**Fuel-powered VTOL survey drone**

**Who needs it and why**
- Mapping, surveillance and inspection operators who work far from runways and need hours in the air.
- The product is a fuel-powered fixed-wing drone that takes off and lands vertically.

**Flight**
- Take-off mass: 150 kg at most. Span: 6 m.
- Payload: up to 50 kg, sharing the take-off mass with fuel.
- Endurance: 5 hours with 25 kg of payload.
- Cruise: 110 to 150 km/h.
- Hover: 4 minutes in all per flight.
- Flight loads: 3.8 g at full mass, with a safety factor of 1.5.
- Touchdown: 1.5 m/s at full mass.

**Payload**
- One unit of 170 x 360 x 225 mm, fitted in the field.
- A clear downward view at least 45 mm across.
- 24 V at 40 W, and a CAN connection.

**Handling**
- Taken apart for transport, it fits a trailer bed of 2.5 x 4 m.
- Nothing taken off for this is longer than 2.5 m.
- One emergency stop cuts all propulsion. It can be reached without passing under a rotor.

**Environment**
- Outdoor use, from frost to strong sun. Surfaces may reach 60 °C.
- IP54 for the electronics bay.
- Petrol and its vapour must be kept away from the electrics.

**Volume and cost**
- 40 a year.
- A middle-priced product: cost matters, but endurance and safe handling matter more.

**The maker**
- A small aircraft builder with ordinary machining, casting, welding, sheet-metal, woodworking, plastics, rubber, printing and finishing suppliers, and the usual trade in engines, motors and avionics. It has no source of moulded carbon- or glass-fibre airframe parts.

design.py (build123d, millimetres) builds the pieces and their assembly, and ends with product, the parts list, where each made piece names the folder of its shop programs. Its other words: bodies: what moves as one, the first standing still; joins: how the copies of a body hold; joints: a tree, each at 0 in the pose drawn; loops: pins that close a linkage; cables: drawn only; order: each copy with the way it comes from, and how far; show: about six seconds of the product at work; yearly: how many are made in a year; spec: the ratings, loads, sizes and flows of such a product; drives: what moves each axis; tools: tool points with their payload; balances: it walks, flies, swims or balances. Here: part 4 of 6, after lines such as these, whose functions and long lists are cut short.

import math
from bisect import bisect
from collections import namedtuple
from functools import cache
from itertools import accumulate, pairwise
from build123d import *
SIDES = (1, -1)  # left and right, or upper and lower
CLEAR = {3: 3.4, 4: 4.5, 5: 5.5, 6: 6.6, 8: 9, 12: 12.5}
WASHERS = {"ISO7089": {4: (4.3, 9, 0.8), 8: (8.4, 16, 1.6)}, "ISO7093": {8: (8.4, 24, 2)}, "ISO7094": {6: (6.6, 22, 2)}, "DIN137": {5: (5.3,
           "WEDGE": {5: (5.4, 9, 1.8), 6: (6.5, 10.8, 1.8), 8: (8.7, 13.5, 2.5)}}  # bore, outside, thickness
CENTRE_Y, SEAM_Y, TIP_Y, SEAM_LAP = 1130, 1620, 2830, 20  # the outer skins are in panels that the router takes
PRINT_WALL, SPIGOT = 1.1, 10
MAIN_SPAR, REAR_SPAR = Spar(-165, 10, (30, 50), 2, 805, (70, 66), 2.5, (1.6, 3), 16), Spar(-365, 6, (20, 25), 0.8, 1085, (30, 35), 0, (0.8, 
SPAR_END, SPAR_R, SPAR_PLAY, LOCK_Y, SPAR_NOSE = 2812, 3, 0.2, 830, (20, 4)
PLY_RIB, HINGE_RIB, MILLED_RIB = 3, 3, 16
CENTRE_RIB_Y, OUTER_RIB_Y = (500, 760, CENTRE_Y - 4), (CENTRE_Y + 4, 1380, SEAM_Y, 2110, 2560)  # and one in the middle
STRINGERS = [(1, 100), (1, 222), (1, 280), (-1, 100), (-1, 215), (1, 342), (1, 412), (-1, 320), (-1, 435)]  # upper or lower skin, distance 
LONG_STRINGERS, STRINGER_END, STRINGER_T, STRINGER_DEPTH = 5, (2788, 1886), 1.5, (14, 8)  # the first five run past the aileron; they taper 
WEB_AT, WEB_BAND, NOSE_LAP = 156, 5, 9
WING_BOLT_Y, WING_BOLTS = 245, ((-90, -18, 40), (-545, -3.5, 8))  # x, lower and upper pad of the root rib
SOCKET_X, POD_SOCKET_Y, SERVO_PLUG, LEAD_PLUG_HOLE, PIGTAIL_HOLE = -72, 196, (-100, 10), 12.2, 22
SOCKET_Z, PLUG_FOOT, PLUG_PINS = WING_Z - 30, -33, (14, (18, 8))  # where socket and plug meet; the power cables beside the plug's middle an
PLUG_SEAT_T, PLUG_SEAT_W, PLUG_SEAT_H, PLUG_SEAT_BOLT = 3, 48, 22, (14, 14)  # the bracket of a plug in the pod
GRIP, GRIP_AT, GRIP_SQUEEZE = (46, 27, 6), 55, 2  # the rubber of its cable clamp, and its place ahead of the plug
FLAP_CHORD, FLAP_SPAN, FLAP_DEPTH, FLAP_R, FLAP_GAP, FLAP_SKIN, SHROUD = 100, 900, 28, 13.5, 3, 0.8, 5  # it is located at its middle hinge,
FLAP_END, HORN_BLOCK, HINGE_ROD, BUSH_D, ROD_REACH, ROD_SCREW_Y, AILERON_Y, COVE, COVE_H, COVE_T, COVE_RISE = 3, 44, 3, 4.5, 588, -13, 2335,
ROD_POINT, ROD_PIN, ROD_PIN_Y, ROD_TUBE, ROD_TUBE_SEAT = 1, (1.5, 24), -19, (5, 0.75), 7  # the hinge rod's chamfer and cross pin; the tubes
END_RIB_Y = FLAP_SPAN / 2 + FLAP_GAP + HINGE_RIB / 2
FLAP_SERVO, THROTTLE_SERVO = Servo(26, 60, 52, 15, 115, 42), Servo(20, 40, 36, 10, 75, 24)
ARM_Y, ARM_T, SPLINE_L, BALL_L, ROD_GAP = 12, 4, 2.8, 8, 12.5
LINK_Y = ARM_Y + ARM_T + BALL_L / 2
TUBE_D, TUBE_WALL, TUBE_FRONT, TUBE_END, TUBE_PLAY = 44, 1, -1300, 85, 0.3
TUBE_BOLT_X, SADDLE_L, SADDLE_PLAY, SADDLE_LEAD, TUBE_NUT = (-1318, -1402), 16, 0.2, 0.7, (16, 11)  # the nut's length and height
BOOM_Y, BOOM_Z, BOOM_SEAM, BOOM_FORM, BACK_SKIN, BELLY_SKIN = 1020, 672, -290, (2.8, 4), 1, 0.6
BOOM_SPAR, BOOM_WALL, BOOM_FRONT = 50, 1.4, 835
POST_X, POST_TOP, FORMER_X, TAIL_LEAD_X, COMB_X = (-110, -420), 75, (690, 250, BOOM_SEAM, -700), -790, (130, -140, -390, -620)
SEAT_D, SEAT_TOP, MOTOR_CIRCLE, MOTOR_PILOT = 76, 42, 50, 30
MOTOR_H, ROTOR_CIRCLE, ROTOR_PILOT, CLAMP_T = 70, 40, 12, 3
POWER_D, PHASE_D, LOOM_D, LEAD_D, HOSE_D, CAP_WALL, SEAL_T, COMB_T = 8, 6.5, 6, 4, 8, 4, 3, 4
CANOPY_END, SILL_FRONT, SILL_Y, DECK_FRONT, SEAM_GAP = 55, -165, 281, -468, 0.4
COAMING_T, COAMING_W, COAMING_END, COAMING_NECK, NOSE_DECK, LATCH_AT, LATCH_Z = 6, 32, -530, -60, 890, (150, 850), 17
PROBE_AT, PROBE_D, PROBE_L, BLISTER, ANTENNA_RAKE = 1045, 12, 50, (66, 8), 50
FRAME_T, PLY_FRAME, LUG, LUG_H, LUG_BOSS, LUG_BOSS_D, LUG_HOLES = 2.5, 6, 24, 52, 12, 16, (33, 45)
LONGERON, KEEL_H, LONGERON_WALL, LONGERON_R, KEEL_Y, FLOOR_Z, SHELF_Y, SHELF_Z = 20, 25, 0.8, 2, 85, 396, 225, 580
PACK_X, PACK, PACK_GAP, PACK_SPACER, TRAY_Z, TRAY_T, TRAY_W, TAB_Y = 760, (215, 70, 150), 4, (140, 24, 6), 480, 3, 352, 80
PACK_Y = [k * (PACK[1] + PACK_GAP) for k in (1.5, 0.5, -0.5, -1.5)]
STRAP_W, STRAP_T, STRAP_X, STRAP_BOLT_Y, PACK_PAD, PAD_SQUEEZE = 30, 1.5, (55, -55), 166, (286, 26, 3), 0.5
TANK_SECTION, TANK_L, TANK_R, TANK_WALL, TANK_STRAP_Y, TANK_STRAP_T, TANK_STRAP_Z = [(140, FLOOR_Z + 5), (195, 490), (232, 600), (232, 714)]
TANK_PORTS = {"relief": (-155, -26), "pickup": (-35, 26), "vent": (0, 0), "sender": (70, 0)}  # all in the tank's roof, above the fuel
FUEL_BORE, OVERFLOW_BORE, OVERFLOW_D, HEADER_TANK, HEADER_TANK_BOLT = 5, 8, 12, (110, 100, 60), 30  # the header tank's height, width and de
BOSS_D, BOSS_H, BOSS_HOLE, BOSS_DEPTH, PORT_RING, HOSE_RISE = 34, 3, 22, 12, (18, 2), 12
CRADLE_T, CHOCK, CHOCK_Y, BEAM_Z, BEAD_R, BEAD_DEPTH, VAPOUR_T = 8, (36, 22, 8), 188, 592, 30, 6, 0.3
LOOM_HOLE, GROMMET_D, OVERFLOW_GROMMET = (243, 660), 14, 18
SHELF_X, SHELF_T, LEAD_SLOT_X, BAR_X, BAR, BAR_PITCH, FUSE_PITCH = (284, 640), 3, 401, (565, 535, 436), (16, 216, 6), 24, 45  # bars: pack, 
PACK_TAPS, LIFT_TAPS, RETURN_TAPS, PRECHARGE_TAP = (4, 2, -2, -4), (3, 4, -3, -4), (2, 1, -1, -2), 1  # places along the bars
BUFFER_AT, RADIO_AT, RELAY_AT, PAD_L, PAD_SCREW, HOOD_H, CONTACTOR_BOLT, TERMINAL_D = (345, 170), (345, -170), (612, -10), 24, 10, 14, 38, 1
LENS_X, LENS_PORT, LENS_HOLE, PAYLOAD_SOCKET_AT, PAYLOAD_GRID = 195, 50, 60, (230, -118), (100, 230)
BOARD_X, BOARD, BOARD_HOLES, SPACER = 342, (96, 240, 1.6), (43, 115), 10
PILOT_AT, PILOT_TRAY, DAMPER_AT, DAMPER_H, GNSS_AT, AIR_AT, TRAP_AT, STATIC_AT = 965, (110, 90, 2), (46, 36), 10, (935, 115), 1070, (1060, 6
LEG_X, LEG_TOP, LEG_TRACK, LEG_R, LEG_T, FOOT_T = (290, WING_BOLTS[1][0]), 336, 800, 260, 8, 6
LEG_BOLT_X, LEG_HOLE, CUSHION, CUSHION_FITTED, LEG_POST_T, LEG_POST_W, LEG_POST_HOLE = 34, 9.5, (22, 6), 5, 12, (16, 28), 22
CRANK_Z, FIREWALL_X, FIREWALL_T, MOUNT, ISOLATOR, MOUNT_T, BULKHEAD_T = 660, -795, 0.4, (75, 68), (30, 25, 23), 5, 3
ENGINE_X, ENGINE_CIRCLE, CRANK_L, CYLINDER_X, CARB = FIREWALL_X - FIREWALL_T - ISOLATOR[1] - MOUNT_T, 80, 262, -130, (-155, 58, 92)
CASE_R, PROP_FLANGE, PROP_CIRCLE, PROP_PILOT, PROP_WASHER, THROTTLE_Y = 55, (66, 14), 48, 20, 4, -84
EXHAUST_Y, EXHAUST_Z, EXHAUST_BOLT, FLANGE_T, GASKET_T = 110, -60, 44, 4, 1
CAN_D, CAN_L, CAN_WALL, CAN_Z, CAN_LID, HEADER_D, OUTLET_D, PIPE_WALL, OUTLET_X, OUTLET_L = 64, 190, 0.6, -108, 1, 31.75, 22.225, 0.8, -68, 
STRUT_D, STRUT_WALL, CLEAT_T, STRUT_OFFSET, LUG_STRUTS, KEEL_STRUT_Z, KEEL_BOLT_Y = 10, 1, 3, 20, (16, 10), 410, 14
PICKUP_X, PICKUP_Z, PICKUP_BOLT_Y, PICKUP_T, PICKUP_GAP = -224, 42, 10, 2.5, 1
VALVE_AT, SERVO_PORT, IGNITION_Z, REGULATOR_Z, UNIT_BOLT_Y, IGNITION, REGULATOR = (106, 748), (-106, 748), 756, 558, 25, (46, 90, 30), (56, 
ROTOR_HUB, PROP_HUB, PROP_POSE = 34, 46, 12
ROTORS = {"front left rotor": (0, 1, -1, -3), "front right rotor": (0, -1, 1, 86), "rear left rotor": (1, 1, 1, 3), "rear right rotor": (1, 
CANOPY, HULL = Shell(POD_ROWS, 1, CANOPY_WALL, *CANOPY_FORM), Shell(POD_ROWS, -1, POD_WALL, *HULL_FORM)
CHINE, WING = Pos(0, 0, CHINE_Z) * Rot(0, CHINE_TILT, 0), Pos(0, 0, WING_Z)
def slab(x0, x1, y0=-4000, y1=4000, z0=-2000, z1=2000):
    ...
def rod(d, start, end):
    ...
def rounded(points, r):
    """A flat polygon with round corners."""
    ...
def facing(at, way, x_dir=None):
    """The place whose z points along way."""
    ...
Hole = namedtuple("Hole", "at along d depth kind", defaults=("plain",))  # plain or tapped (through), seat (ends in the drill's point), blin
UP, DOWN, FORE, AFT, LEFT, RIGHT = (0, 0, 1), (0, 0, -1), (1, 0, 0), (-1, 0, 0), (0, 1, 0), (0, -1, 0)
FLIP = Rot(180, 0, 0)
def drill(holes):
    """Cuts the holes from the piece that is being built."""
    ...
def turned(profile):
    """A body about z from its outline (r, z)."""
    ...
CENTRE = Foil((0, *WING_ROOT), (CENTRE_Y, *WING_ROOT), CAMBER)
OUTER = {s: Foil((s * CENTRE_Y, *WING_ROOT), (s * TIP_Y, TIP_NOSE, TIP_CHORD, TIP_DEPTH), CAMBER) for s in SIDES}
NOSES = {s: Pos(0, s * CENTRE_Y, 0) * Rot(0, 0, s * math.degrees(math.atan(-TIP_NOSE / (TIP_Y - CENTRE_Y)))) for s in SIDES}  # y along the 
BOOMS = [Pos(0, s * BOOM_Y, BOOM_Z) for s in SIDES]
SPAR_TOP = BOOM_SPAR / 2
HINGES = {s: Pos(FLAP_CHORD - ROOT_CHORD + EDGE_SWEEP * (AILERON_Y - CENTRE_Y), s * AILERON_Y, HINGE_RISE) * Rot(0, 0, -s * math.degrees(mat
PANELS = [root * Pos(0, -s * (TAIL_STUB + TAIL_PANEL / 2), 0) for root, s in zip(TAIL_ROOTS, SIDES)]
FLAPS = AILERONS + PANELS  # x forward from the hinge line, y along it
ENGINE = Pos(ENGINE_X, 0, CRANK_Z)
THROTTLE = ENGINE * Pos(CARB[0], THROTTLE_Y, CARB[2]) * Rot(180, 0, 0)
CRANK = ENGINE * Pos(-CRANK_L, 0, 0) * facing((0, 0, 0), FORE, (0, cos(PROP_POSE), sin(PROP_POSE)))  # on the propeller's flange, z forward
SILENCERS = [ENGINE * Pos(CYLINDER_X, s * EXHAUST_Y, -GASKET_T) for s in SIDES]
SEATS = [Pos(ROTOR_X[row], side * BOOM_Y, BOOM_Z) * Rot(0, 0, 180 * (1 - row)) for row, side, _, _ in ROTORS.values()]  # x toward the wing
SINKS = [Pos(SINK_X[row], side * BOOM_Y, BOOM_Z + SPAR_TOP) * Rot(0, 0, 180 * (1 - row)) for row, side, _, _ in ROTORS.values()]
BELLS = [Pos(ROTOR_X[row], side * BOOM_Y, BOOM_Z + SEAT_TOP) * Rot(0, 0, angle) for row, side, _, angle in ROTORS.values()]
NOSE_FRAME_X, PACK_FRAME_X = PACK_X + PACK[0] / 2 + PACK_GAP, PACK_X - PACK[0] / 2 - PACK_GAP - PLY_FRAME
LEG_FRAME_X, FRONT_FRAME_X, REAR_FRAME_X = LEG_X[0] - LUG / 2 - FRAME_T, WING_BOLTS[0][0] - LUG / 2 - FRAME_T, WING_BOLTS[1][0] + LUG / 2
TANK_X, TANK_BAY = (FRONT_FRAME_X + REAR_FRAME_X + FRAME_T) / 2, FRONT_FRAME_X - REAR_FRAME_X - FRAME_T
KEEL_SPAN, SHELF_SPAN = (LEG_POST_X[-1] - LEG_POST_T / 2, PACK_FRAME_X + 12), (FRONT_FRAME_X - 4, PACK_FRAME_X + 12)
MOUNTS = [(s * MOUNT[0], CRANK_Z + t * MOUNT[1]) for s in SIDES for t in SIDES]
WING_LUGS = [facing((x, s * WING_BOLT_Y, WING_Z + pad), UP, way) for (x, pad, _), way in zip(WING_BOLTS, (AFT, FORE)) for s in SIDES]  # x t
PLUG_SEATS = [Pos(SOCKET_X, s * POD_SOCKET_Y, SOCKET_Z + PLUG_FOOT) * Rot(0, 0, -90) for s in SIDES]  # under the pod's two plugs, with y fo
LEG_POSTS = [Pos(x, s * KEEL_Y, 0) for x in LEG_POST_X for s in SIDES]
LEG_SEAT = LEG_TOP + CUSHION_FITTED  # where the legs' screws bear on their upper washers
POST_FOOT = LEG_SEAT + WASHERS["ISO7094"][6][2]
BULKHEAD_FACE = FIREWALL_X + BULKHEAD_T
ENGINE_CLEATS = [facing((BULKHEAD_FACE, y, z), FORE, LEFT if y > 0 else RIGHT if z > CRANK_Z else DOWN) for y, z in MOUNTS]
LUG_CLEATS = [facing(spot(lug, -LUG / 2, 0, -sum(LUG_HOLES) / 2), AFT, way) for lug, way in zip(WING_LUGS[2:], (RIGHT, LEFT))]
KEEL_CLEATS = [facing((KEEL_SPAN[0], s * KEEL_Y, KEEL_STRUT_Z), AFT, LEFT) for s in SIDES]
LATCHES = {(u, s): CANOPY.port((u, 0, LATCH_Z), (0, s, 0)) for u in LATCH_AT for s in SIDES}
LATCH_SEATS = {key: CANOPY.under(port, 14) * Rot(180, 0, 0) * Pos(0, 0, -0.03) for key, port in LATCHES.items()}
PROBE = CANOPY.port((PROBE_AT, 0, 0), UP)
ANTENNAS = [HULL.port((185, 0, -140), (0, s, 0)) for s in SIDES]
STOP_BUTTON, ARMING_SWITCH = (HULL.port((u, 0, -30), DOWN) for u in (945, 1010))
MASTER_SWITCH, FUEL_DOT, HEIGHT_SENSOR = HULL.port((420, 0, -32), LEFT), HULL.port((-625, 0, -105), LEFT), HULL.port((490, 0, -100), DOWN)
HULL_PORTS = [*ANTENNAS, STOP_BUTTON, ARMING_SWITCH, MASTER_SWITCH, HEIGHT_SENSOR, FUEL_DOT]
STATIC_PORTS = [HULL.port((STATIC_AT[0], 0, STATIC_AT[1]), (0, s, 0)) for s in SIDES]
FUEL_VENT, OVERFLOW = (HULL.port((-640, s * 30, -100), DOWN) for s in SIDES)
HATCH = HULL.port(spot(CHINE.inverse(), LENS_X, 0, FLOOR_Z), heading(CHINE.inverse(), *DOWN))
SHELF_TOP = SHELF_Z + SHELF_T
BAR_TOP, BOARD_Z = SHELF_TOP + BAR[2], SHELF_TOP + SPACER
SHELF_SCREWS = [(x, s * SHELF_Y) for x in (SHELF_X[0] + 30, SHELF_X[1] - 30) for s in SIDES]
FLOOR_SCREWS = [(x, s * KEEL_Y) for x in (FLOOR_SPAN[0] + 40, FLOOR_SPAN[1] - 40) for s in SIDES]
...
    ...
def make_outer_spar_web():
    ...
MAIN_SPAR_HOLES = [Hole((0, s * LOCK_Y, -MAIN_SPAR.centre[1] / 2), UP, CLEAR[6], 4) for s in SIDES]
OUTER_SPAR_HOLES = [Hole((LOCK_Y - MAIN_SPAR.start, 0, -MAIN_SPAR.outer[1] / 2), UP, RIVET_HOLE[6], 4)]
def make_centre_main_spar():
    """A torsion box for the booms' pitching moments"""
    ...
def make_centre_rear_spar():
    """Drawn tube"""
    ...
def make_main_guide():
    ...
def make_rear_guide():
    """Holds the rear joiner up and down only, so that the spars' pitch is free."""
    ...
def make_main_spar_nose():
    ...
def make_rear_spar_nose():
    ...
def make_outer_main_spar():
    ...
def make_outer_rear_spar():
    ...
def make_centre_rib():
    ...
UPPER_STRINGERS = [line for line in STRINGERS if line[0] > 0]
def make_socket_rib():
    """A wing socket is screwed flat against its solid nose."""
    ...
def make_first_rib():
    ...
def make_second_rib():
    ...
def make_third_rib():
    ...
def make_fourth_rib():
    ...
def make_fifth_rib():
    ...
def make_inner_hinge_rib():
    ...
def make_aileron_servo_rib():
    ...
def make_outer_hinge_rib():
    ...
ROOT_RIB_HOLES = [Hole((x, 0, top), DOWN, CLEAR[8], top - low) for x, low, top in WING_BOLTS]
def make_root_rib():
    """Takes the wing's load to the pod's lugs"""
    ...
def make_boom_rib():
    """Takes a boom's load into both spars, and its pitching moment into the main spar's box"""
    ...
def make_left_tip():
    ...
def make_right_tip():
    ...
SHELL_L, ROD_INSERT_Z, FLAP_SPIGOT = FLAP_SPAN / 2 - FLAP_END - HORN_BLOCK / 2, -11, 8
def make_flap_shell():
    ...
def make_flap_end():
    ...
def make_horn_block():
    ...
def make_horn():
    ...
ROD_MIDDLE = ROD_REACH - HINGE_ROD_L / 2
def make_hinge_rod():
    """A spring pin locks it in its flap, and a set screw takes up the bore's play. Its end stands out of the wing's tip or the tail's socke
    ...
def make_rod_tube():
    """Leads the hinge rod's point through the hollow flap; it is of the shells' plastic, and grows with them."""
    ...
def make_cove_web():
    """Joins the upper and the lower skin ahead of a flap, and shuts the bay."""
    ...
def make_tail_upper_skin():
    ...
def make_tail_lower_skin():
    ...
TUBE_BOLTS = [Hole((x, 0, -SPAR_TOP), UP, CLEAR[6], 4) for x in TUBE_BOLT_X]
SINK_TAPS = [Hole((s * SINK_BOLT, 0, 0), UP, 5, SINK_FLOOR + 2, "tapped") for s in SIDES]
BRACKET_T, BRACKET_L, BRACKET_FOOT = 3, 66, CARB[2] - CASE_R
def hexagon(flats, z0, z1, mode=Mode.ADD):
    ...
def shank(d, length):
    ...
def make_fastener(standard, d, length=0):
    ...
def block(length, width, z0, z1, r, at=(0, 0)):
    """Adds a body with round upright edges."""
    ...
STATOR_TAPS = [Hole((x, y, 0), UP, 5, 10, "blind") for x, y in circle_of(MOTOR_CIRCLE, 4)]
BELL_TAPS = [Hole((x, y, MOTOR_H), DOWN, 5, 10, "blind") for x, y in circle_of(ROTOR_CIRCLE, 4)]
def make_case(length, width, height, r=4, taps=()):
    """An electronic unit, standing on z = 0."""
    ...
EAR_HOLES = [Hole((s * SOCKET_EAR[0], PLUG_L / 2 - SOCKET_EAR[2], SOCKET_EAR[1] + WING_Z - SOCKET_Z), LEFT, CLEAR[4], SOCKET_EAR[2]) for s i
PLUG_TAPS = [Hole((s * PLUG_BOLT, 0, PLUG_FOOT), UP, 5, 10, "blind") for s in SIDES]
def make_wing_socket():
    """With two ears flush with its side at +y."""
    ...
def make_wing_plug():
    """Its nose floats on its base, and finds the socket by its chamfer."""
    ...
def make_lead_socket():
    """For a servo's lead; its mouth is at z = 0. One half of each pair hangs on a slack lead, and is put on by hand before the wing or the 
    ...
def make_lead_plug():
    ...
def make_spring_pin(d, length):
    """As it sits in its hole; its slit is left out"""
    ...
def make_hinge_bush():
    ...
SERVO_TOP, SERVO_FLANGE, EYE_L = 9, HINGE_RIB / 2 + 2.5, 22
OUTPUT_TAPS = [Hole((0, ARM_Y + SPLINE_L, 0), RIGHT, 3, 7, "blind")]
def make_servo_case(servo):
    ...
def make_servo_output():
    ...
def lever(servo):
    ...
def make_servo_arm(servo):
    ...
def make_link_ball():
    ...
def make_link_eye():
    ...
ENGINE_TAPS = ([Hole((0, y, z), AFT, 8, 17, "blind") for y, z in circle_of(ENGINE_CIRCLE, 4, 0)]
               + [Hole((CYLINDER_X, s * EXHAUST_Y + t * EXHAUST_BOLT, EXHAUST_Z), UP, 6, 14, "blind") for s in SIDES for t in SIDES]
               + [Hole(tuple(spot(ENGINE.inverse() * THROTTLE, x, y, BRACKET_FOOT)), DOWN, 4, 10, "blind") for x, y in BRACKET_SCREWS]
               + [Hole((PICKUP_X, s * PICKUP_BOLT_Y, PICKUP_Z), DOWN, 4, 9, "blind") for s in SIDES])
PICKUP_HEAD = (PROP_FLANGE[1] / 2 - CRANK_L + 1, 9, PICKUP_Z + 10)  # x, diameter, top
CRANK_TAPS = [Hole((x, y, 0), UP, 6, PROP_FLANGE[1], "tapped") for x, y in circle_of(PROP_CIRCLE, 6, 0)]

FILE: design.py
def make_crank_pickup():
    """Hall sensor over the flange's rim, which times the ignition; in the engine's frame"""
    x, d, top = PICKUP_HEAD
    with BuildPart() as part:
        block(12, 2 * PICKUP_BOLT_Y + 12, PICKUP_Z, PICKUP_Z + PICKUP_T, 4, (PICKUP_X, 0))
        add(slab(x, PICKUP_X, -d / 2 + 0.5, d / 2 - 0.5, PICKUP_Z, PICKUP_Z + PICKUP_T))
        add(rod(d, (x, 0, PROP_FLANGE[0] / 2 + PICKUP_GAP), (x, 0, top)))
        drill([Hole(hole.at, UP, CLEAR[4], PICKUP_T) for hole in ENGINE_TAPS[10:]])
    return part.part


def make_throttle_shaft():
    """Runs through both carburettors; in the throttle's frame."""
    reach = CARB[1] + 22
    with BuildPart() as part:
        lever(THROTTLE_SERVO)
        for s, end in zip(SIDES, (ARM_Y - THROTTLE_Y + 1, reach + 3)):
            add(facing((0, THROTTLE_Y, 0), (0, s, 0)) * turned([(0, 0), (3, 0), (3, reach + 0.1), (5, reach + 0.1), (5, end), (0, end)]))
    return part.part


def make_isolator():
    d, length, end = ISOLATOR
    with BuildPart() as part:
        add(turned([*shank(8, end), (d / 2, 0), (d / 2, 2), (d / 2 - 2, length / 2), (d / 2, length - 2), (d / 2, length), *[(r, length - z) for r, z in shank(8, end)[::-1]]]))
    return part.part


def make_grommet(t, bore=10, hole=GROMMET_D):
    """Snaps into a sheet from z = 0 to t."""
    r = hole / 2
    with BuildPart() as part:
        add(turned([(bore / 2, -1.5), (r + 1, -1.5), (r + 1.5, 0), (r, 0), (r, t), (r + 0.6, t), (r - 0.5, t + 1.5), (bore / 2, t + 1.5)]))
    return part.part


# ---------------------------------------------------------------- bought units: fuel, and fittings with an M12 x 1 neck below z = 0

NECK, BARB = 13, 13
VALVE_L, ELBOW_REACH, SENDER_H, FLOAT_L, CLUNK, TRAP = 50, 10, 12, 30, (11, 30), (18, 30)
DIP_L = TANK_TOP + BOSS_H - TANK_SECTION[0][1] - TANK_WALL - 5  # from a boss's face to 5 over the tank's floor
PORT_GROOVE = (PORT_RING[0] / 2 - 0.1, PORT_RING[0] / 2 + 1.3 * PORT_RING[1], 0.75 * PORT_RING[1])  # radii and depth: it squeezes the ring by a quarter
PORT_THREAD = BOSS_H + BOSS_DEPTH


def barb(z, way, bore=FUEL_BORE):
    r = bore / 2
    return [(r + 0.7, z), (r + 0.7, z + way * 6), (r + 1.3, z + way * 6), (r + 0.5, z + way * BARB), (r, z + way * BARB)]


def make_fuel_valve():
    """Solenoid cock with a filter."""
    with BuildPart() as part:
        add(turned([*barb(-NECK, -1)[::-1], (6, -NECK), (6, 0), (15, 0), (15, 28), (11, 30), (11, VALVE_L), *barb(VALVE_L, 1)]))
    return part.part


def make_tank_boss():
    """Spin-welded into the tank's roof; z = 0 is its face, with the groove for an O-ring."""
    inner, outer, depth = PORT_GROOVE
    with BuildPart() as part:
        add(turned([(7, 0), (inner, 0), (inner, -depth), (outer, -depth), (outer, 0), (BOSS_D / 2, 0), (BOSS_D / 2, -BOSS_H), (BOSS_HOLE / 2, -BOSS_H), (BOSS_HOLE / 2, -PORT_THREAD), (7, -PORT_THREAD)]))
    return part.part


def make_port_ring():
    with BuildPart() as part:
        Torus(sum(PORT_RING) / 2, PORT_RING[1] / 2)
    return part.part


def port_plug(d, length, high):
    """Adds what is screwed into a boss: a stem, the M14 thread, a hexagon that bottoms on the boss, and a head."""
    add(turned([(0, -length), (d / 2, -length), (d / 2, -PORT_THREAD), (7, -PORT_THREAD), (7, 0), (13, 0), (13, 1.5), (8, 1.5), (8, high - 1), (7, high), (0, high)]))
    hexagon(22, 1.5, 4.5)


def make_elbow(d, length, bore=FUEL_BORE):
    """Its barb swivels, and points along x."""
    z = HOSE_RISE - BOSS_H
    with BuildPart() as part:
        port_plug(d, length, z + 5.5)
        add(facing((0, 0, z), FORE) * turned([(0, 0), (bore / 2 + 0.7, 0), *barb(ELBOW_REACH, 1, bore), (0, ELBOW_REACH + BARB)]))
        add([rod(bore, (0, 0, -length), (0, 0, z + bore / 2 + 0.3)), rod(bore - 0.2, (0, 0, z), (ELBOW_REACH + BARB, 0, z))], mode=Mode.SUBTRACT)
    return part.part


def make_tank_fitting():
    """A brass clunk hangs from it on a limp hose, over the middle of the floor, and swings after the fuel: at 20 degrees of pitch it still draws with 2 litres left."""
    d, length = CLUNK
    with BuildPart() as part:
        add(make_elbow(HOSE_D, DIP_L))
        add(Pos(0, 0, -DIP_L) * turned([(3, 0), (d / 2 - 2, 0), (d / 2, 2), (d / 2, length - 4), (3, length)]))
    return part.part


def make_vent_valve():
    """Its float shuts it while 4 % of the tank is still air, and whenever fuel surges up to it."""
    return make_elbow(11, FLOAT_L)


def make_relief_valve():
    """Opens at 20 mbar into the overflow, where fuel shows that the tank is full. A pump's 3 l/min raise the tank to 45 mbar, 0.85 kN on its roof."""
    return make_elbow(12, FLOAT_L, OVERFLOW_BORE)


HEADER_TANK_TAPS = [Hole((0, s * HEADER_TANK_BOLT, 0), UP, 4, 9, "blind") for s in SIDES]
HEADER_TANK_PORTS = {"tank": facing((HEADER_TANK[0] / 2, TANK_PORTS["pickup"][1], 34), FORE), "filler": facing((35, HEADER_TANK[1] / 2, 34), LEFT),
                     "engine": facing((0, TANK_PORTS["pickup"][1], HEADER_TANK[2]), UP)}


def make_header_tank():
    """On its back, with x up. The engine draws from a felt clunk in its middle, and air from the main tank gathers over that: 0.3 litres feed it for two minutes of cruise.
    The main tank is filled and drained through it, which drives the air out again. Its clunk and dip tube are left out"""
    wall = 1.5
    with BuildPart() as part:
        Box(*HEADER_TANK, align=(Align.CENTER, Align.CENTER, Align.MIN))
        fillet(part.edges(), 10)
        offset(amount=-wall, mode=Mode.SUBTRACT)
        add([rod(12, hole.at, Vector(hole.at) + Vector(0, 0, 14)) for hole in HEADER_TANK_TAPS])
        add([port * turned([(FUEL_BORE / 2, 0), *barb(0, 1)]) for port in HEADER_TANK_PORTS.values()])
        drill(HEADER_TANK_TAPS + [through(port, FUEL_BORE, wall) for port in HEADER_TANK_PORTS.values()])
    return part.part


def make_fuel_sender():
    """A capacitive probe."""
    with BuildPart() as part:
        port_plug(8, DIP_L, SENDER_H)
    return part.part


def make_fuel_dot():
    with BuildPart() as part:
        add(turned([*barb(-NECK, -1)[::-1], (6, -NECK), (6, 0), (11, 0), (11, 2), (8, 4), (8, 7), (FUEL_BORE / 2, 7)]))
    return part.part


def make_nipple(bore):
    r = bore / 2
    with BuildPart() as part:
        add(turned([*barb(-5, -1, bore)[::-1], (r + 1.4, -5), (r + 1.4, 0), (r + 5.5, 0), (r + 5.5, 1.5), (r + 1.4, 3), (r + 1, 10), (r, 10)]))
    return part.part


def make_static_port():
    with BuildPart() as part:
        add(turned([(0.75, 0.8), (5, 0.8), (7, 0), (2.9, 0), (2.9, -4), (1.6, -4), (1.6, -12), (0.75, -12)]))
    return part.part


def make_water_trap():
    with BuildPart() as part:
        add(turned([(0, 0), (TRAP[0] / 2, 0), (TRAP[0] / 2, TRAP[1] - 8), (5, TRAP[1] - 6), (5, TRAP[1]), (0, TRAP[1])]))
    return part.part


def make_stop_button():
    with BuildPart() as part:
        add(turned([*shank(12, NECK), (14, 0), (14, 3), (9, 5), (9, 9), (15, 10), (15, 14), (10, 17), (0, 18)]))
    return part.part


def make_push_switch():
    with BuildPart() as part:
        add(turned([*shank(12, NECK), (8, 0), (8, 1), (6.5, 2), (4.5, 2), (4.5, 1.5), (0, 1.5)]))
    return part.part


def make_antenna():
    with BuildPart() as part:
        add(turned([*shank(12, NECK), (17, 0), (17, 14), (13, 19), (0, 20)]))
        with BuildSketch(Plane.XY.offset(6)):
            add(rounded([(0, -12), (40, -27), (205, -27), (170, 27), (40, 27), (0, 12)], 5))
        extrude(amount=8)
    return part.part


def make_height_sensor():
    with BuildPart() as part:
        add(turned([*shank(12, NECK), (11, 0), (11, 3), (0, 3)]))
        block(44, 26, 2, 18, 10)
        drill([Hole((s * 10, 0, 18), DOWN, 14, 2) for s in SIDES])
    return part.part


# ---------------------------------------------------------------- bought units: supply and avionics

PACK_PLUG, PACK_NOSE, LUG_T, LUG_REACH, LUG_TOP, BLADE_T = (20, 38, 26), (13, 30, 16), 2, 12, 22, 2
CONTACTOR, STUD_L, RELAY, BUFFER, RADIO, AUTOPILOT, AIR_SENSOR = (60, 68), 18, (26, 22, 18), (110, 65, 40), (100, 60, 25), (94, 44, 32), (30, 24, 12)
GNSS, PAYLOAD_SOCKET = (60, 20), (24, 24, 26)
UNIT_TAPS = [Hole((0, s * UNIT_BOLT_Y, 0), UP, 4, 9, "blind") for s in SIDES]
CONTACTOR_TAPS = [Hole((s * CONTACTOR_BOLT, 0, 0), DOWN, 4, 8, "tapped") for s in SIDES]
CONTACTOR_STUDS = [((x - CONTACTOR_X, 0, SHELF_T), (x - CONTACTOR_X, 0, SHELF_T + STUD_L)) for x in BAR_X[:2]]


def pack_nose(play=0):
    """Holds two contacts of 8, which engage 16."""
    x, y, depth = PACK_NOSE[0] / 2 + play, PACK_NOSE[1] / 2, PACK_NOSE[2]
    return Solid.extrude(Pos(0, 0, -depth) * rounded([(-x, -y), (x, -y), (x, y - 4), (0, y), (-x, y - 4)], 1.5), (0, 0, depth))


def make_lift_pack():
    """With a keyed anti-spark socket in its top."""
    with BuildPart() as part:
        Box(*PACK, align=(Align.CENTER, Align.CENTER, Align.MIN))
        fillet(part.edges(), 4)
        add(Pos(0, 0, PACK[2]) * pack_nose(), mode=Mode.SUBTRACT)
    return part.part


def make_pack_plug():
    with BuildPart() as part:
        block(*PACK_PLUG[:2], 0, PACK_PLUG[2], 2)
        add(pack_nose(0.02))
    return part.part


def make_link():
    """A fuse or a resistor on two blades, for M5 screws."""
    half = FUSE_PITCH / 2
    with BuildPart() as part:
        block(2 * half + 13, 13, 0, BLADE_T, 3)
        block(24, 16, -4, 7, 2)
        drill([Hole((s * half, 0, BLADE_T), DOWN, 5.3, BLADE_T) for s in SIDES])
    return part.part


def make_cable_lug():
    """For 16 mm2, with its barrel turned up."""
    with BuildPart() as part:
        block(LUG_REACH + 11.5, 12, 0, LUG_T, 4, (LUG_REACH / 2 - 0.25, 0))
        add(rod(10.4, (LUG_REACH, 0, 1), (LUG_REACH, 0, LUG_TOP)))
        drill([Hole((0, 0, LUG_T), DOWN, 5.3, LUG_T)])
    return part.part


def make_contactor():
    """Hangs under the shelf by its flange, at z = 0; its terminals stand up through the shelf, and the bars lie on them."""
    with BuildPart() as part:
        block(2 * CONTACTOR_BOLT + 12, 30, -8, 0, 8)
        add(rod(CONTACTOR[0], (0, 0, -CONTACTOR[1]), (0, 0, -1)))
        for foot, tip in CONTACTOR_STUDS:
            add([rod(TERMINAL_D, (foot[0], 0, -1), foot), rod(8, foot, tip)])
        drill(CONTACTOR_TAPS)
    return part.part


def make_pillar(d, length):
    """Tapped M3 right through: a spacer or a rubber damper."""
    with BuildPart() as part:
        add(turned([(1.5, 0), (d / 2, 0), (d / 2, length), (1.5, length)]))
    return part.part


def make_gnss():
    r, high = GNSS[0] / 2, GNSS[1]
    with BuildPart() as part:
        add(turned([(0, 0), (r, 0), (r, high - 8), (r - 8, high - 2), (0, high)]))
    return part.part


# ---------------------------------------------------------------- where things stand

LINKAGES = [(frame, FLAP_SERVO) for frame in FLAPS] + [(THROTTLE, THROTTLE_SERVO)]
OUTPUTS = [frame * Pos(servo.link, 0, 0) for frame, servo in LINKAGES]
LINK_ENDS = [frame * Pos(x, LINK_Y, -servo.arm) * Rot(0, turn, 0) for frame, servo in LINKAGES for x, turn in ((0, 0), (servo.link, 180))]  # at the horn, at the arm
ROTOR_HANDS = {hand: [bell * Pos(0, 0, MOTOR_H + ROTOR_HUB / 2) for bell, rotor in zip(BELLS, ROTORS.values()) if rotor[2] == hand] for hand in SIDES}
KEELS = [Pos(KEEL_SPAN[0], s * KEEL_Y, FLOOR_Z - KEEL_H / 2) for s in SIDES]
SHELF_RAILS = [Pos(SHELF_SPAN[0], s * SHELF_Y, SHELF_Z - LONGERON / 2) for s in SIDES]
TANK = Pos(TANK_X, 0, 0)
TANK_STRAPS = [TANK * Pos(0, s * TANK_STRAP_Y, TANK_TOP) * Rot(0, 0, 90) for s in SIDES]
PACKS = [Pos(PACK_X, y, TRAY_Z) for y in PACK_Y]
PACK_STRAPS = [Pos(PACK_X + x, 0, TRAY_Z) for x in STRAP_X]
PACK_SPACERS = ([facing((PACK_X, y - PACK[1] / 2, TRAY_Z + PACK[2] / 2), RIGHT, FORE) for y in PACK_Y] + [facing((PACK_X, PACK_Y[0] + PACK[1] / 2, TRAY_Z + PACK[2] / 2), LEFT, FORE)]
                + [facing((x, s * (PACK[1] + PACK_GAP), TRAY_Z + 15), way, LEFT) for x, way in ((NOSE_FRAME_X, AFT), (PACK_FRAME_X + PLY_FRAME, FORE)) for s in SIDES])
LINKS = [at * Pos(-FUSE_PITCH / 2, 0, BAR[2]) for at in PADS]
PAD_LUGS = [at * Pos(0, 0, BAR[2] + BLADE_T) for at in PADS[:-1]]
RETURN_LUGS = [Pos(BAR_X[2], k * BAR_PITCH, BAR_TOP) * Rot(0, 0, turn) for taps, turn in ((RETURN_TAPS, 0), (LIFT_TAPS, 180)) for k in taps]  # to the packs, from the controllers
TANK_BOSSES = {name: TANK * tank_port(name) * Pos(0, 0, BOSS_H) for name in TANK_PORTS}
BOARD_AT, PILOT = Pos(BOARD_X, 0, BOARD_Z), CHINE * Pos(PILOT_AT, 0, 0)
CONTACTOR_AT = Pos(CONTACTOR_X, 0, SHELF_Z)
SOCKETS = [Pos(SOCKET_X, s * y, SOCKET_Z) * Rot(0, 0, 90 - 90 * s * out) for y, out in ((POD_SOCKET_Y, -1), (BOOM_Y, 1)) for s in SIDES]
CABLE_GRIPS = [at * Pos(0, GRIP_AT, 0) * Rot(0, 0, 90) for at in PLUG_SEATS]
CENTRE_SPAR_AT = [WING * Pos(spar.x, 0, spar.z + spar.rise) for spar in (MAIN_SPAR, REAR_SPAR)]
JOINERS = [[WING * Pos(spar.x, s * spar.start, spar.z) * Rot(0, 0, 90 * s) for s in SIDES] for spar in (MAIN_SPAR, REAR_SPAR)]
GUIDES = [[WING * Pos(spar.x, s * y, spar.z) for y in (*inner, CENTRE_Y - 1 - spar.guide / 2) for s in SIDES] for spar, inner in ((MAIN_SPAR, [LOCK_Y]), (REAR_SPAR, []))]
HINGE_LINES = [WING * HINGES[s] for s in SIDES] + PANELS
COVES = [at * Pos(COVE + COVE_T / 2, s * END_RIB_Y / 2, COVE_RISE * (k < 2)) for k, at in enumerate(HINGE_LINES) for s in SIDES]
WING_JOINTS = [WING * facing((SERVO_PLUG[0], s * CENTRE_Y, SERVO_PLUG[1]), (0, s, 0), FORE) for s in SIDES]
TAIL_JOINTS = [boom * facing((TUBE_FRONT, 0, 0), AFT, UP) for boom in BOOMS]
TAIL_SADDLES = [boom * Pos(x, 0, 0) * Rot(0, 0, -90) for boom in BOOMS for x in TUBE_BOLT_X]
BOOM_POSTS = [boom * Pos(x, 0, 0) for boom in BOOMS for x in POST_X]
STATORS = [at * Pos(0, 0, SEAT_TOP) for at in SEATS]
CANS = [at * Pos(0, 0, CAN_Z) * Rot(0, 0, -90) for at in SILENCERS]
UPRIGHT = Rot(90, 0, 0)


def on_firewall(y, z):
    """On its engine side, with z aft and x up."""
    return facing((FIREWALL_X - FIREWALL_T, y, z), AFT, UP)


def on_bulkhead(y, z, proud=0):
    return facing((BULKHEAD_FACE + proud, y, z), FORE, UP)


def heads(frames, holes, proud=0):
    """The places of the screws that go into these holes, with their heads so far from the holes' mouths."""
    return [frame * facing(Vector(hole.at) - Vector(hole.along) * proud, -Vector(hole.along)) for frame in frames for hole in holes]


def tails(frames, holes):
    """The places of nuts at the far ends of these holes."""
    return [frame * facing(Vector(hole.at) + Vector(hole.along) * hole.depth, hole.along) for frame in frames for hole in holes]


def at_height(points, z, frame=Location(), way=UP):
    return [frame * facing((x, y, z), way) for x, y in points]


def stiffeners(foils, lines, run):
    """Their places in the left wing, then in the right."""
    return [along_skin(foils[s], *line, s * run[0], s * run[1]) for s in SIDES for line in lines]


def washed(kind, washer, name, standard, d, length, places):
    """Screws or nuts on their washers."""
    return {washer: (kind, d, 0, places), name: (standard, d, length, [at * Pos(0, 0, WASHERS[kind][d][2]) for at in places])}


ROOT_RIBS = [WING * Pos(0, s * WING_BOLT_Y, 0) for s in SIDES]
LEGS = [Pos(x, 0, 0) for x in LEG_X]
TRAY = Pos(PACK_X, 0, TRAY_Z)
# Steel screws that have no lock washer or lock nut are set with medium thread-locker, which is no piece
FASTENERS = {  # standard, diameter, length, places
    "Lug screw": ("ISO4762", 5, 12, heads(WING_LUGS, LUG_TAPS[1:], FRAME_T)),
    "Cleat screw": ("ISO4762", 5, 12, heads([lug * Rot(0, 0, 180) for lug in WING_LUGS[2:]], LUG_TAPS[1:], CLEAT_T) + heads(LEG_POSTS[-2:], ENGINE_POST_TAPS, CLEAT_T)),
    "Rivet nut": ("RIVNUT", 4, 10, at_height(FLOOR_SCREWS, FLOOR_Z) + at_height(SHELF_SCREWS, SHELF_Z)),
    **washed("ISO7089", "Bulkhead washer", "Bulkhead nut", "ISO10511", 8, 0, [on_bulkhead(y, z, CLEAT_T) for y, z in MOUNTS]),
    "Regulator screw": ("ISO4762", 4, 10, [on_bulkhead(s * UNIT_BOLT_Y, REGULATOR_Z) for s in SIDES]),
    "Ignition screw": ("ISO4762", 4, 10, [on_bulkhead(s * UNIT_BOLT_Y, IGNITION_Z) for s in SIDES]),
    "Neck nut": ("ISO4035", 12, 0, [CHINE * HULL.under(port, 10.4) for port in HULL_PORTS] + [on_bulkhead(*VALVE_AT)]),
    "Post washer": ("ISO7094", 6, 0, heads(LEG_POSTS, LEG_POST_TAPS)),
    "Leg washer": ("ISO7093", 8, 0, heads(LEG_POSTS, LEG_POST_TAPS, POST_FOOT - LEG_TOP + LEG_T + CUSHION_FITTED)),
    "Leg bolt": ("ISO7379", 6, 20, heads(LEG_POSTS, LEG_POST_TAPS, POST_FOOT - LEG_SEAT + 20)),

    "Payload nut": ("TEE", 6, 5.5, at_height(PAYLOAD_NUTS, PAYLOAD_Z, way=DOWN)),
    "Clinch nut": ("CLINCH", 4, 0, tails(TANK_STRAPS, TANK_STRAP_HOLES) + tails([TRAY], TRAY_HOLES) + tails(PLUG_SEATS, SEAT_NUT_HOLES)),
    "Tank strap screw": ("ISO4762", 4, 8, heads(TANK_STRAPS, TANK_STRAP_HOLES, FRAME_T)),
    "Header tank screw": ("ISO4762", 4, 10, heads([HEADER_TANK_AT], HEADER_TANK_TAPS, FRAME_T)),
    "Floor screw": ("ISO4762", 4, 30, at_height(FLOOR_SCREWS, PAYLOAD_Z + FLOOR_T)),
    "Shelf screw": ("ISO4762", 4, 10, at_height(SHELF_SCREWS, SHELF_TOP)),
    "Bar screw": ("ISO4762", 4, 8, at_height(BAR_SCREWS, SHELF_Z, way=DOWN)),
    "Contactor screw": ("ISO4762", 4, 10, at_height(CONTACTOR_SCREWS, SHELF_TOP)),
    **washed("WEDGE", "Stud washer", "Stud nut", "ISO4032", 8, 0, at_height([(x, 0) for x in BAR_X[:2]], BAR_TOP)),
    **washed("DIN137", "Pad washer", "Pad screw", "ISO4762", 5, 10, [at * Pos(0, 0, LUG_T) for at in PAD_LUGS]),
    **washed("DIN137", "Terminal washer", "Terminal screw", "ISO4762", 5, 8, [at * Pos(-FUSE_PITCH / 2, 0, BLADE_T) for at in LINKS] + [LINKS[-1] * Pos(FUSE_PITCH / 2, 0, BLADE_T)]
             + [at * Pos(0, 0, LUG_T) for at in RETURN_LUGS]),
    "Hood screw": ("ISO4762", 4, 20, at_height(HOOD_SCREWS, BAR_TOP + HOOD_H + PRINT_WALL)),
    "Spacer screw": ("ISO4762", 3, 8, at_height(BOARD_SCREWS, -SPACER - SHELF_T, BOARD_AT, DOWN)),
    "Board screw": ("ISO4762", 3, 6, at_height(BOARD_SCREWS, BOARD[2], BOARD_AT)),
    "Pack strap screw": ("ISO4762", 4, 8, heads(PACK_STRAPS, PACK_STRAP_HOLES)),
    "Damper screw": ("ISO4762", 3, 10, at_height(DAMPERS, -COAMING_T, PILOT, DOWN)),
    "Tray screw": ("ISO4762", 3, 6, at_height(DAMPERS, DAMPER_H + PILOT_TRAY[2], PILOT)),
    "Latch insert": ("INSERT", 4, 8, [CHINE * seat for seat in LATCH_SEATS.values()]),
    "Canopy screw": ("ISO7380", 4, 10, [CHINE * port for port in LATCHES.values()]),
    **washed("WEDGE", "Front wing washer", "Front wing bolt", "ISO4762", 8, 75, heads(ROOT_RIBS, ROOT_RIB_HOLES[:1])),
    **washed("WEDGE", "Rear wing washer", "Rear wing bolt", "ISO7380", 8, 25, heads(ROOT_RIBS, ROOT_RIB_HOLES[1:])),
    **washed("WEDGE", "Wing lock washer", "Wing lock", "ISO4762", 6, 20, heads(CENTRE_SPAR_AT[:1], MAIN_SPAR_HOLES)),
    "Lock rivet nut": ("RIVNUT", 6, 14, heads(JOINERS[0], OUTER_SPAR_HOLES)),
    "Socket screw": ("ISO4762", 4, 16, heads(SOCKETS, EAR_HOLES)),
    **washed("ISO7089", "Socket washer", "Socket nut", "ISO10511", 4, 0, [at * Pos(0, 0, PLY_RIB) for at in tails(SOCKETS, EAR_HOLES)]),
    "Plug screw": ("ISO4762", 5, 10, heads(SOCKETS[2:], PLUG_TAPS, BOOM_WALL) + heads(SOCKETS[:2], PLUG_TAPS, PLUG_SEAT_T)),
    "Plug bracket screw": ("ISO4762", 4, 8, heads(PLUG_SEATS, SEAT_NUT_HOLES[:2], FRAME_T)),
    "Cable strap screw": ("ISO4762", 4, 8, heads(CABLE_GRIPS, CABLE_STRAP_HOLES)),
    "Hinge insert": ("INSERT", 3, 4, [at * facing((0, ROD_SCREW_Y, ROD_INSERT_Z), DOWN) for at in FLAPS]),
    "Hinge screw": ("ISO4026", 3, 10, [at * facing((0, ROD_SCREW_Y, -HINGE_ROD / 2 - 10), DOWN) for at in FLAPS]),
    **washed("WEDGE", "Boom washer", "Boom bolt", "ISO4762", 8, 120, [boom * Pos(x, 0, -SPAR_TOP) * FLIP for boom in BOOMS for x in POST_X]),
    "Sink bolt": ("ISO4762", 5, 10, heads(SINKS, SINK_TAPS, BOOM_WALL)),
    "Motor screw": ("ISO4762", 5, 25, heads(STATORS, STATOR_TAPS, SEAT_TOP - SPAR_TOP + BOOM_WALL)),
    **washed("WEDGE", "Rotor washer", "Rotor screw", "ISO4762", 5, 45, heads(BELLS, BELL_TAPS, ROTOR_HUB + CLAMP_T)),
    **washed("WEDGE", "Tail washer", "Tail bolt", "ISO4762", 6, 16, heads(BOOMS, TUBE_BOLTS)),
    "Servo screw": ("ISO4762", 3, 6, [at * facing((x, SERVO_FLANGE, z), LEFT) for at, (_, servo) in zip(OUTPUTS, LINKAGES) for x, z in servo_screws(servo)]),
    "Arm screw": ("ISO4762", 3, 6, heads(OUTPUTS, OUTPUT_TAPS, ARM_T - SPLINE_L)),
    "Link screw": ("ISO4762", 3, 12, [at * facing((0, BALL_L / 2, 0), LEFT) for at in LINK_ENDS]),
    "Flap rod": ("ROD", 3, FLAP_SERVO.link - 2 * ROD_GAP, [at * facing((ROD_GAP, 0, 0), AFT) for at in LINK_ENDS[:8:2]]),
    "Throttle rod": ("ROD", 3, THROTTLE_SERVO.link - 2 * ROD_GAP, [LINK_ENDS[8] * facing((ROD_GAP, 0, 0), AFT)]),
    "Rod nut": ("ISO4032", 3, 0, [at * facing((EYE_L, 0, 0), FORE) for at in LINK_ENDS]),
    "Engine screw": ("ISO4762", 8, 20, heads([ENGINE], ENGINE_TAPS[:4], MOUNT_T)),
    **washed("WEDGE", "Exhaust washer", "Exhaust screw", "ISO4762", 6, 16, heads([ENGINE], ENGINE_TAPS[4:8], FLANGE_T + GASKET_T)),
    "Bracket screw": ("ISO4762", 4, 10, heads([ENGINE], ENGINE_TAPS[8:10], BRACKET_T)),
    "Pickup screw": ("ISO4762", 4, 10, heads([ENGINE], ENGINE_TAPS[10:], PICKUP_T)),
    "Engine nut": ("ISO10511", 8, 0, [facing((ENGINE_X, y, z), AFT) for y, z in MOUNTS]),
    **washed("WEDGE", "Propeller washer", "Propeller bolt", "ISO4762", 6, 60, heads([CRANK], CRANK_TAPS, PROP_HUB + PROP_WASHER)),
}


def copies(piece, places):
    return [at * piece for at in places]


def fasteners(name):
    *size, places = FASTENERS[name]
    return copies(make_fastener(*size), places)


if __name__ == "__main__":
    assembly = Compound(children=[
        CHINE * make_rear_hull(),  # Rear hull-1
        CHINE * make_front_hull(),  # Front hull-1
        CHINE * make_hull_joiner(),  # Hull joiner-1
        CHINE * make_canopy(),  # Canopy-1
        CHINE * make_wing_fairing(),  # Wing fairing-1
        *copies(make_sill(), [CHINE * Pos(0, s * SILL_Y, 0) for s in SIDES]),  # Sill
        CHINE * make_rear_deck(),  # Rear deck-1
        CHINE * make_coaming(),  # Coaming-1
        CHINE * make_canopy_seal(),  # Canopy seal-1
        CHINE * make_rear_left_latch(),  # Rear left latch-1
        CHINE * make_rear_right_latch(),  # Rear right latch-1
        CHINE * make_front_left_latch(),  # Front left latch-1
        CHINE * make_front_right_latch(),  # Front right latch-1
        CHINE * PROBE * make_probe_blister(),  # Probe blister-1
        CHINE * PROBE_FOOT * make_air_probe(),  # Air probe-1
        *copies(make_static_port(), [CHINE * port for port in STATIC_PORTS]),  # Static port
        Pos(NOSE_FRAME_X, 0, 0) * make_nose_frame(),  # Nose frame-1
        Pos(PACK_FRAME_X, 0, 0) * make_pack_frame(),  # Pack frame-1
        Pos(LEG_FRAME_X, 0, 0) * make_leg_frame(),  # Leg frame-1
        Pos(FRONT_FRAME_X, 0, 0) * make_front_frame(),  # Front frame-1
        Pos(FRONT_FRAME_X + FRAME_T, 0, 0) * make_vapour_wall(),  # Vapour wall-1
        Pos(FRONT_FRAME_X, 0, 0) * make_frame_seal(),  # Frame seal-1
        Pos(REAR_FRAME_X, 0, 0) * make_rear_frame(),  # Rear frame-1
        Pos(FIREWALL_X, 0, 0) * make_firewall(),  # Firewall-1
        *copies(make_lower_longeron(), KEELS),  # Lower longeron
        *copies(make_upper_longeron(), SHELF_RAILS),  # Upper longeron
        *copies(make_lower_bung(), KEELS),  # Lower bung
        *copies(make_upper_bung(), SHELF_RAILS),  # Upper bung
        *copies(make_frame_lug(), WING_LUGS),  # Frame lug
        *copies(make_leg_post(), LEG_POSTS[:-2]),  # Leg post
        *copies(make_engine_post(), LEG_POSTS[-2:]),  # Engine post
        Pos(FIREWALL_X, 0, 0) * make_engine_bulkhead(),  # Engine bulkhead-1
        *copies(make_upper_cleat(), ENGINE_CLEATS[::2]),  # Upper cleat
        *copies(make_lower_cleat(), ENGINE_CLEATS[1::2]),  # Lower cleat
        *copies(make_lug_cleat(), LUG_CLEATS),  # Lug cleat
        *copies(make_keel_cleat(), KEEL_CLEATS),  # Keel cleat
        *copies(make_upper_strut(), strut_places("upper")),  # Upper strut
        *copies(make_middle_strut(), strut_places("middle")),  # Middle strut
        *copies(make_lower_strut(), strut_places("lower")),  # Lower strut
        Pos(0, 0, PAYLOAD_Z) * make_payload_floor(),  # Payload floor-1
        *copies(make_floor_batten(), [Pos(0, s * KEEL_Y, FLOOR_Z) for s in SIDES]),  # Floor batten
        CHINE * HATCH * make_payload_hatch(),  # Payload hatch-1
        Pos(*PAYLOAD_SOCKET_AT, PAYLOAD_Z + FLOOR_T) * make_case(*PAYLOAD_SOCKET),  # Payload socket-1
        *copies(make_leg(), LEGS),  # Leg
        *copies(make_leg_cushion(), [at * Pos(0, 0, z) for z in (LEG_SEAT - CUSHION[1], LEG_TOP - LEG_T - CUSHION_FITTED) for at in LEG_POSTS]),  # Leg cushion
        *copies(make_foot(), [leg * Pos(0, s * LEG_TRACK / 2, 0) for leg in LEGS for s in SIDES]),  # Foot
        *copies(make_antenna(), [CHINE * port * Rot(0, 0, s * ANTENNA_RAKE) for port, s in zip(ANTENNAS, SIDES)]),  # Antenna
        CHINE * STOP_BUTTON * make_stop_button(),  # Stop button-1
        CHINE * ARMING_SWITCH * make_push_switch(),  # Arming switch-1
        CHINE * MASTER_SWITCH * make_push_switch(),  # Master switch-1
        CHINE * HEIGHT_SENSOR * make_height_sensor(),  # Height sensor-1

        TANK * make_tank(),  # Tank-1
        *copies(make_tank_pad(), [TANK * Pos(0, s * KEEL_Y, FLOOR_Z) for s in SIDES]),  # Tank pad
        TANK * make_tank_cradle(),  # Tank cradle-1
        *copies(make_tank_chock(), [TANK * facing((s * TANK_BAY / 2, t * CHOCK_Y, BEAM_Z), (-s, 0, 0), LEFT) for s in SIDES for t in SIDES]),  # Tank chock
        *copies(make_tank_strap(), TANK_STRAPS),  # Tank strap
        *copies(make_tank_boss(), TANK_BOSSES.values()),  # Tank boss
        *copies(make_port_ring(), [at * Pos(0, 0, -PORT_GROOVE[2] / 2) for at in TANK_BOSSES.values()]),  # Port ring
        TANK_BOSSES["pickup"] * make_tank_fitting(),  # Tank fitting-1
        TANK_BOSSES["relief"] * make_relief_valve(),  # Relief valve-1
        TANK_BOSSES["vent"] * make_vent_valve(),  # Vent valve-1
        TANK_BOSSES["sender"] * make_fuel_sender(),  # Fuel sender-1
        CHINE * FUEL_DOT * make_fuel_dot(),  # Fuel dot-1
        CHINE * FUEL_VENT * make_nipple(FUEL_BORE),  # Fuel vent-1
        CHINE * OVERFLOW * make_nipple(OVERFLOW_BORE),  # Overflow-1
        HEADER_TANK_AT * make_header_tank(),  # Header tank-1
        on_firewall(*VALVE_AT) * make_fuel_valve(),  # Fuel valve-1

        TRAY * make_pack_tray(),  # Pack tray-1
        *copies(make_lift_pack(), PACKS),  # Lift pack
        *copies(make_pack_spacer(), PACK_SPACERS),  # Pack spacer
        *copies(make_pack_plug(), [at * Pos(0, 0, PACK[2]) for at in PACKS]),  # Pack plug
        *copies(make_pack_strap(), PACK_STRAPS),  # Pack strap
        *copies(make_pack_pad(), [at * Pos(0, 0, STRAP_Z - PACK_PAD[2]) * Rot(0, 0, 90) for at in PACK_STRAPS]),  # Pack pad
        Pos(0, 0, SHELF_Z) * make_power_shelf(),  # Power shelf-1
        *copies(make_busbar(), [Pos(x, 0, SHELF_TOP) for x in BAR_X]),  # Busbar
        *copies(make_fuse_pad(), PADS),  # Fuse pad
        *copies(make_link(), LINKS[:-1]),  # Fuse
        LINKS[-1] * make_link(),  # Precharge resistor-1
        Pos(*RELAY_AT, SHELF_TOP) * make_case(*RELAY, 2),  # Precharge relay-1

        Pos(0, 0, BAR_TOP) * make_busbar_hood(),  # Busbar hood-1
        Pos(0, 0, BAR_TOP) * make_minus_hood(),  # Minus hood-1
        *copies(make_cable_lug(), PAD_LUGS + RETURN_LUGS),  # Cable lug
        CONTACTOR_AT * make_contactor(),  # Contactor-1
        BOARD_AT * make_distribution_board(),  # Distribution board-1
        *copies(make_pillar(6, SPACER), at_height(BOARD_SCREWS, -SPACER, BOARD_AT)),  # Spacer
        Pos(*BUFFER_AT, SHELF_TOP) * make_case(*BUFFER),  # Buffer battery-1
        Pos(*RADIO_AT, SHELF_TOP) * make_case(*RADIO),  # Radio-1
        *copies(make_pillar(8, DAMPER_H), at_height(DAMPERS, 0, PILOT)),  # Damper
        PILOT * Pos(0, 0, DAMPER_H) * make_autopilot_tray(),  # Autopilot tray-1
        PILOT * Pos(0, 0, DAMPER_H + PILOT_TRAY[2]) * make_case(*AUTOPILOT),  # Autopilot-1
        *copies(make_gnss(), [CHINE * Pos(GNSS_AT[0], s * GNSS_AT[1], 0) for s in SIDES]),  # Satellite receiver
        CHINE * Pos(AIR_AT, 0, 0) * make_case(*AIR_SENSOR),  # Airspeed sensor-1
        CHINE * Pos(*TRAP_AT, 0) * make_water_trap(),  # Water trap-1
        on_firewall(0, IGNITION_Z) * make_case(*IGNITION, taps=UNIT_TAPS),  # Ignition unit-1
        on_firewall(0, REGULATOR_Z) * make_case(*REGULATOR, taps=UNIT_TAPS),  # Regulator-1
        *copies(make_grommet(FRAME_T), [facing((x, s * LOOM_HOLE[0], LOOM_HOLE[1]), FORE) for x in (FRONT_FRAME_X, REAR_FRAME_X) for s in SIDES]),  # Frame grommet
        *copies(make_grommet(FRAME_T, HOSE_D), [facing((REAR_FRAME_X, y, z), FORE) for y, z in HOSE_HOLES[1:]]),  # Hose grommet
        facing((REAR_FRAME_X, *HOSE_HOLES[0]), FORE) * make_grommet(FRAME_T, OVERFLOW_D, OVERFLOW_GROMMET),  # Overflow grommet-1
        on_firewall(*SERVO_PORT) * FLIP * make_grommet(FIREWALL_T, LEAD_D),  # Firewall grommet-1

        WING * make_centre_upper_skin(),  # Centre upper skin-1
        WING * make_centre_lower_skin(),  # Centre lower skin-1
        CENTRE_SPAR_AT[0] * make_centre_main_spar(),  # Centre main spar-1
        CENTRE_SPAR_AT[1] * make_centre_rear_spar(),  # Centre rear spar-1
        *copies(make_main_guide(), GUIDES[0]),  # Main guide
        *copies(make_rear_guide(), GUIDES[1]),  # Rear guide
        *copies(make_centre_rib(), [WING * Pos(0, s * y, 0) for y in CENTRE_RIB_Y for s in SIDES] + [WING]),  # Centre rib
        *copies(make_socket_rib(), [WING * Pos(0, s * y, 0) for y in SOCKET_RIB_Y for s in SIDES]),  # Socket rib
        *copies(make_middle_stringer(), [along_skin(CENTRE, *line, *MIDDLE_RUN) for line in UPPER_STRINGERS]),  # Middle stringer
        *copies(make_side_stringer(), stiffeners({s: CENTRE for s in SIDES}, STRINGERS, SIDE_RUN)),  # Side stringer
        along_skin(CENTRE, 1, WEB_AT, *MIDDLE_RUN) * make_middle_spar_web(),  # Middle spar web-1
        *copies(make_side_spar_web(), stiffeners({s: CENTRE for s in SIDES}, [(1, WEB_AT)], SIDE_RUN)),  # Side spar web
        WING * make_centre_nose_strip(),  # Centre nose strip-1
        *copies(make_root_rib(), ROOT_RIBS),  # Root rib
        *copies(make_boom_rib(), [WING * Pos(0, s * BOOM_Y, 0) for s in SIDES]),  # Boom rib
        *copies(make_wing_socket(), SOCKETS),  # Wing socket
        *copies(make_wing_plug(), SOCKETS),  # Wing plug
        *copies(make_plug_bracket(), PLUG_SEATS),  # Plug bracket
        *copies(make_cable_grip(), CABLE_GRIPS),  # Cable grip
        *copies(make_cable_strap(), CABLE_GRIPS),  # Cable strap
        *copies(make_lead_socket(), WING_JOINTS),  # Aileron socket
        *copies(make_lead_plug(), WING_JOINTS),  # Aileron plug
        WING * make_left_inner_upper_skin(),  # Left inner upper skin-1
        WING * make_left_inner_lower_skin(),  # Left inner lower skin-1
        WING * make_left_outer_upper_skin(),  # Left outer upper skin-1
        WING * make_left_outer_lower_skin(),  # Left outer lower skin-1
        WING * make_right_inner_upper_skin(),  # Right inner upper skin-1
        WING * make_right_inner_lower_skin(),  # Right inner lower skin-1
        WING * make_right_outer_upper_skin(),  # Right outer upper skin-1
        WING * make_right_outer_lower_skin(),  # Right outer lower skin-1
        WING * make_left_upper_strap(),  # Left upper strap-1
        WING * make_left_lower_strap(),  # Left lower strap-1
        WING * make_right_upper_strap(),  # Right upper strap-1
        WING * make_right_lower_strap(),  # Right lower strap-1
        WING * make_left_tip(),  # Left tip-1
        WING * make_right_tip(),  # Right tip-1
        WING * make_left_servo_cover(),  # Left servo cover-1
        WING * make_right_servo_cover(),  # Right servo cover-1
        *copies(make_outer_main_spar(), JOINERS[0]),  # Outer main spar
        *copies(make_outer_rear_spar(), JOINERS[1]),  # Outer rear spar
        *copies(make_main_spar_nose(), JOINERS[0]),  # Main spar nose
        *copies(make_rear_spar_nose(), JOINERS[1]),  # Rear spar nose
        *copies(make_long_stringer(), stiffeners(OUTER, STRINGERS[:LONG_STRINGERS], LONG_RUN)),  # Long stringer
        *copies(make_short_stringer(), stiffeners(OUTER, STRINGERS[LONG_STRINGERS:], SHORT_RUN)),  # Short stringer
        *copies(make_outer_spar_web(), stiffeners(OUTER, [(1, WEB_AT)], WEB_RUN)),  # Outer spar web
        WING * NOSES[1] * make_left_nose_strip(),  # Left nose strip-1
        WING * NOSES[-1] * make_right_nose_strip(),  # Right nose strip-1
        *copies(make_first_rib(), [WING * Pos(0, s * OUTER_RIB_Y[0], 0) for s in SIDES]),  # First rib
        *copies(make_second_rib(), [WING * Pos(0, s * OUTER_RIB_Y[1], 0) for s in SIDES]),  # Second rib
        *copies(make_third_rib(), [WING * Pos(0, s * OUTER_RIB_Y[2], 0) for s in SIDES]),  # Third rib
        *copies(make_fourth_rib(), [WING * Pos(0, s * OUTER_RIB_Y[3], 0) for s in SIDES]),  # Fourth rib
        *copies(make_fifth_rib(), [WING * Pos(0, s * OUTER_RIB_Y[4], 0) for s in SIDES]),  # Fifth rib
        *copies(make_inner_hinge_rib(), [WING * HINGES[s] * Pos(0, -s * END_RIB_Y, 0) for s in SIDES]),  # Inner hinge rib
        *copies(make_aileron_servo_rib(), [WING * HINGES[s] for s in SIDES]),  # Aileron servo rib
        *copies(make_outer_hinge_rib(), [WING * HINGES[s] * Pos(0, s * END_RIB_Y, 0) for s in SIDES]),  # Outer hinge rib

        *copies(make_flap_shell(), [at * Pos(0, s * (HORN_BLOCK + SHELL_L) / 2, 0) * Rot(turn, 0, 0) for at in FLAPS for turn in (0, 180) for s in SIDES]),  # Flap shell
        *copies(make_flap_end(), [at * Rot(turn, 0, 0) * Pos(0, FLAP_SPAN / 2 - FLAP_END, 0) for at in FLAPS for turn in (0, 180)]),  # Flap end
        *copies(make_horn_block(), FLAPS),  # Horn block
        *copies(make_horn(), [at * Pos(0, ARM_Y, 0) for at in FLAPS]),  # Horn
        *copies(make_rod_tube(), [at * Pos(0, s * (HORN_BLOCK + SHELL_L) / 2, 0) for at in FLAPS for s in SIDES]),  # Rod tube
        *copies(make_hinge_rod(), [at * Rot(turn, 0, 0) * Pos(0, ROD_MIDDLE, 0) for at, turn in zip(FLAPS, 2 * (0, 180))]),  # Hinge rod
        *copies(make_spring_pin(*ROD_PIN), [at * Pos(0, ROD_PIN_Y, 0) for at in FLAPS]),  # Hinge pin
        *copies(make_hinge_bush(), [at * Pos(0, k * END_RIB_Y * s, 0) for at, s in zip(FLAPS, 2 * SIDES) for k in (-1, 0, 1)]),  # Hinge bush
        *copies(make_cove_web(), COVES),  # Cove web
        *copies(make_servo_case(FLAP_SERVO), OUTPUTS[:4]),  # Flap servo
        *copies(make_servo_output(), OUTPUTS[:4]),  # Flap servo output
        *copies(make_servo_arm(FLAP_SERVO), OUTPUTS[:4]),  # Flap servo arm
        *copies(make_link_ball(), LINK_ENDS),  # Link ball
        *copies(make_link_eye(), LINK_ENDS),  # Link eye

        *copies(make_tail_upper_skin(), PANELS),  # Tail upper skin
        *copies(make_tail_lower_skin(), PANELS),  # Tail lower skin
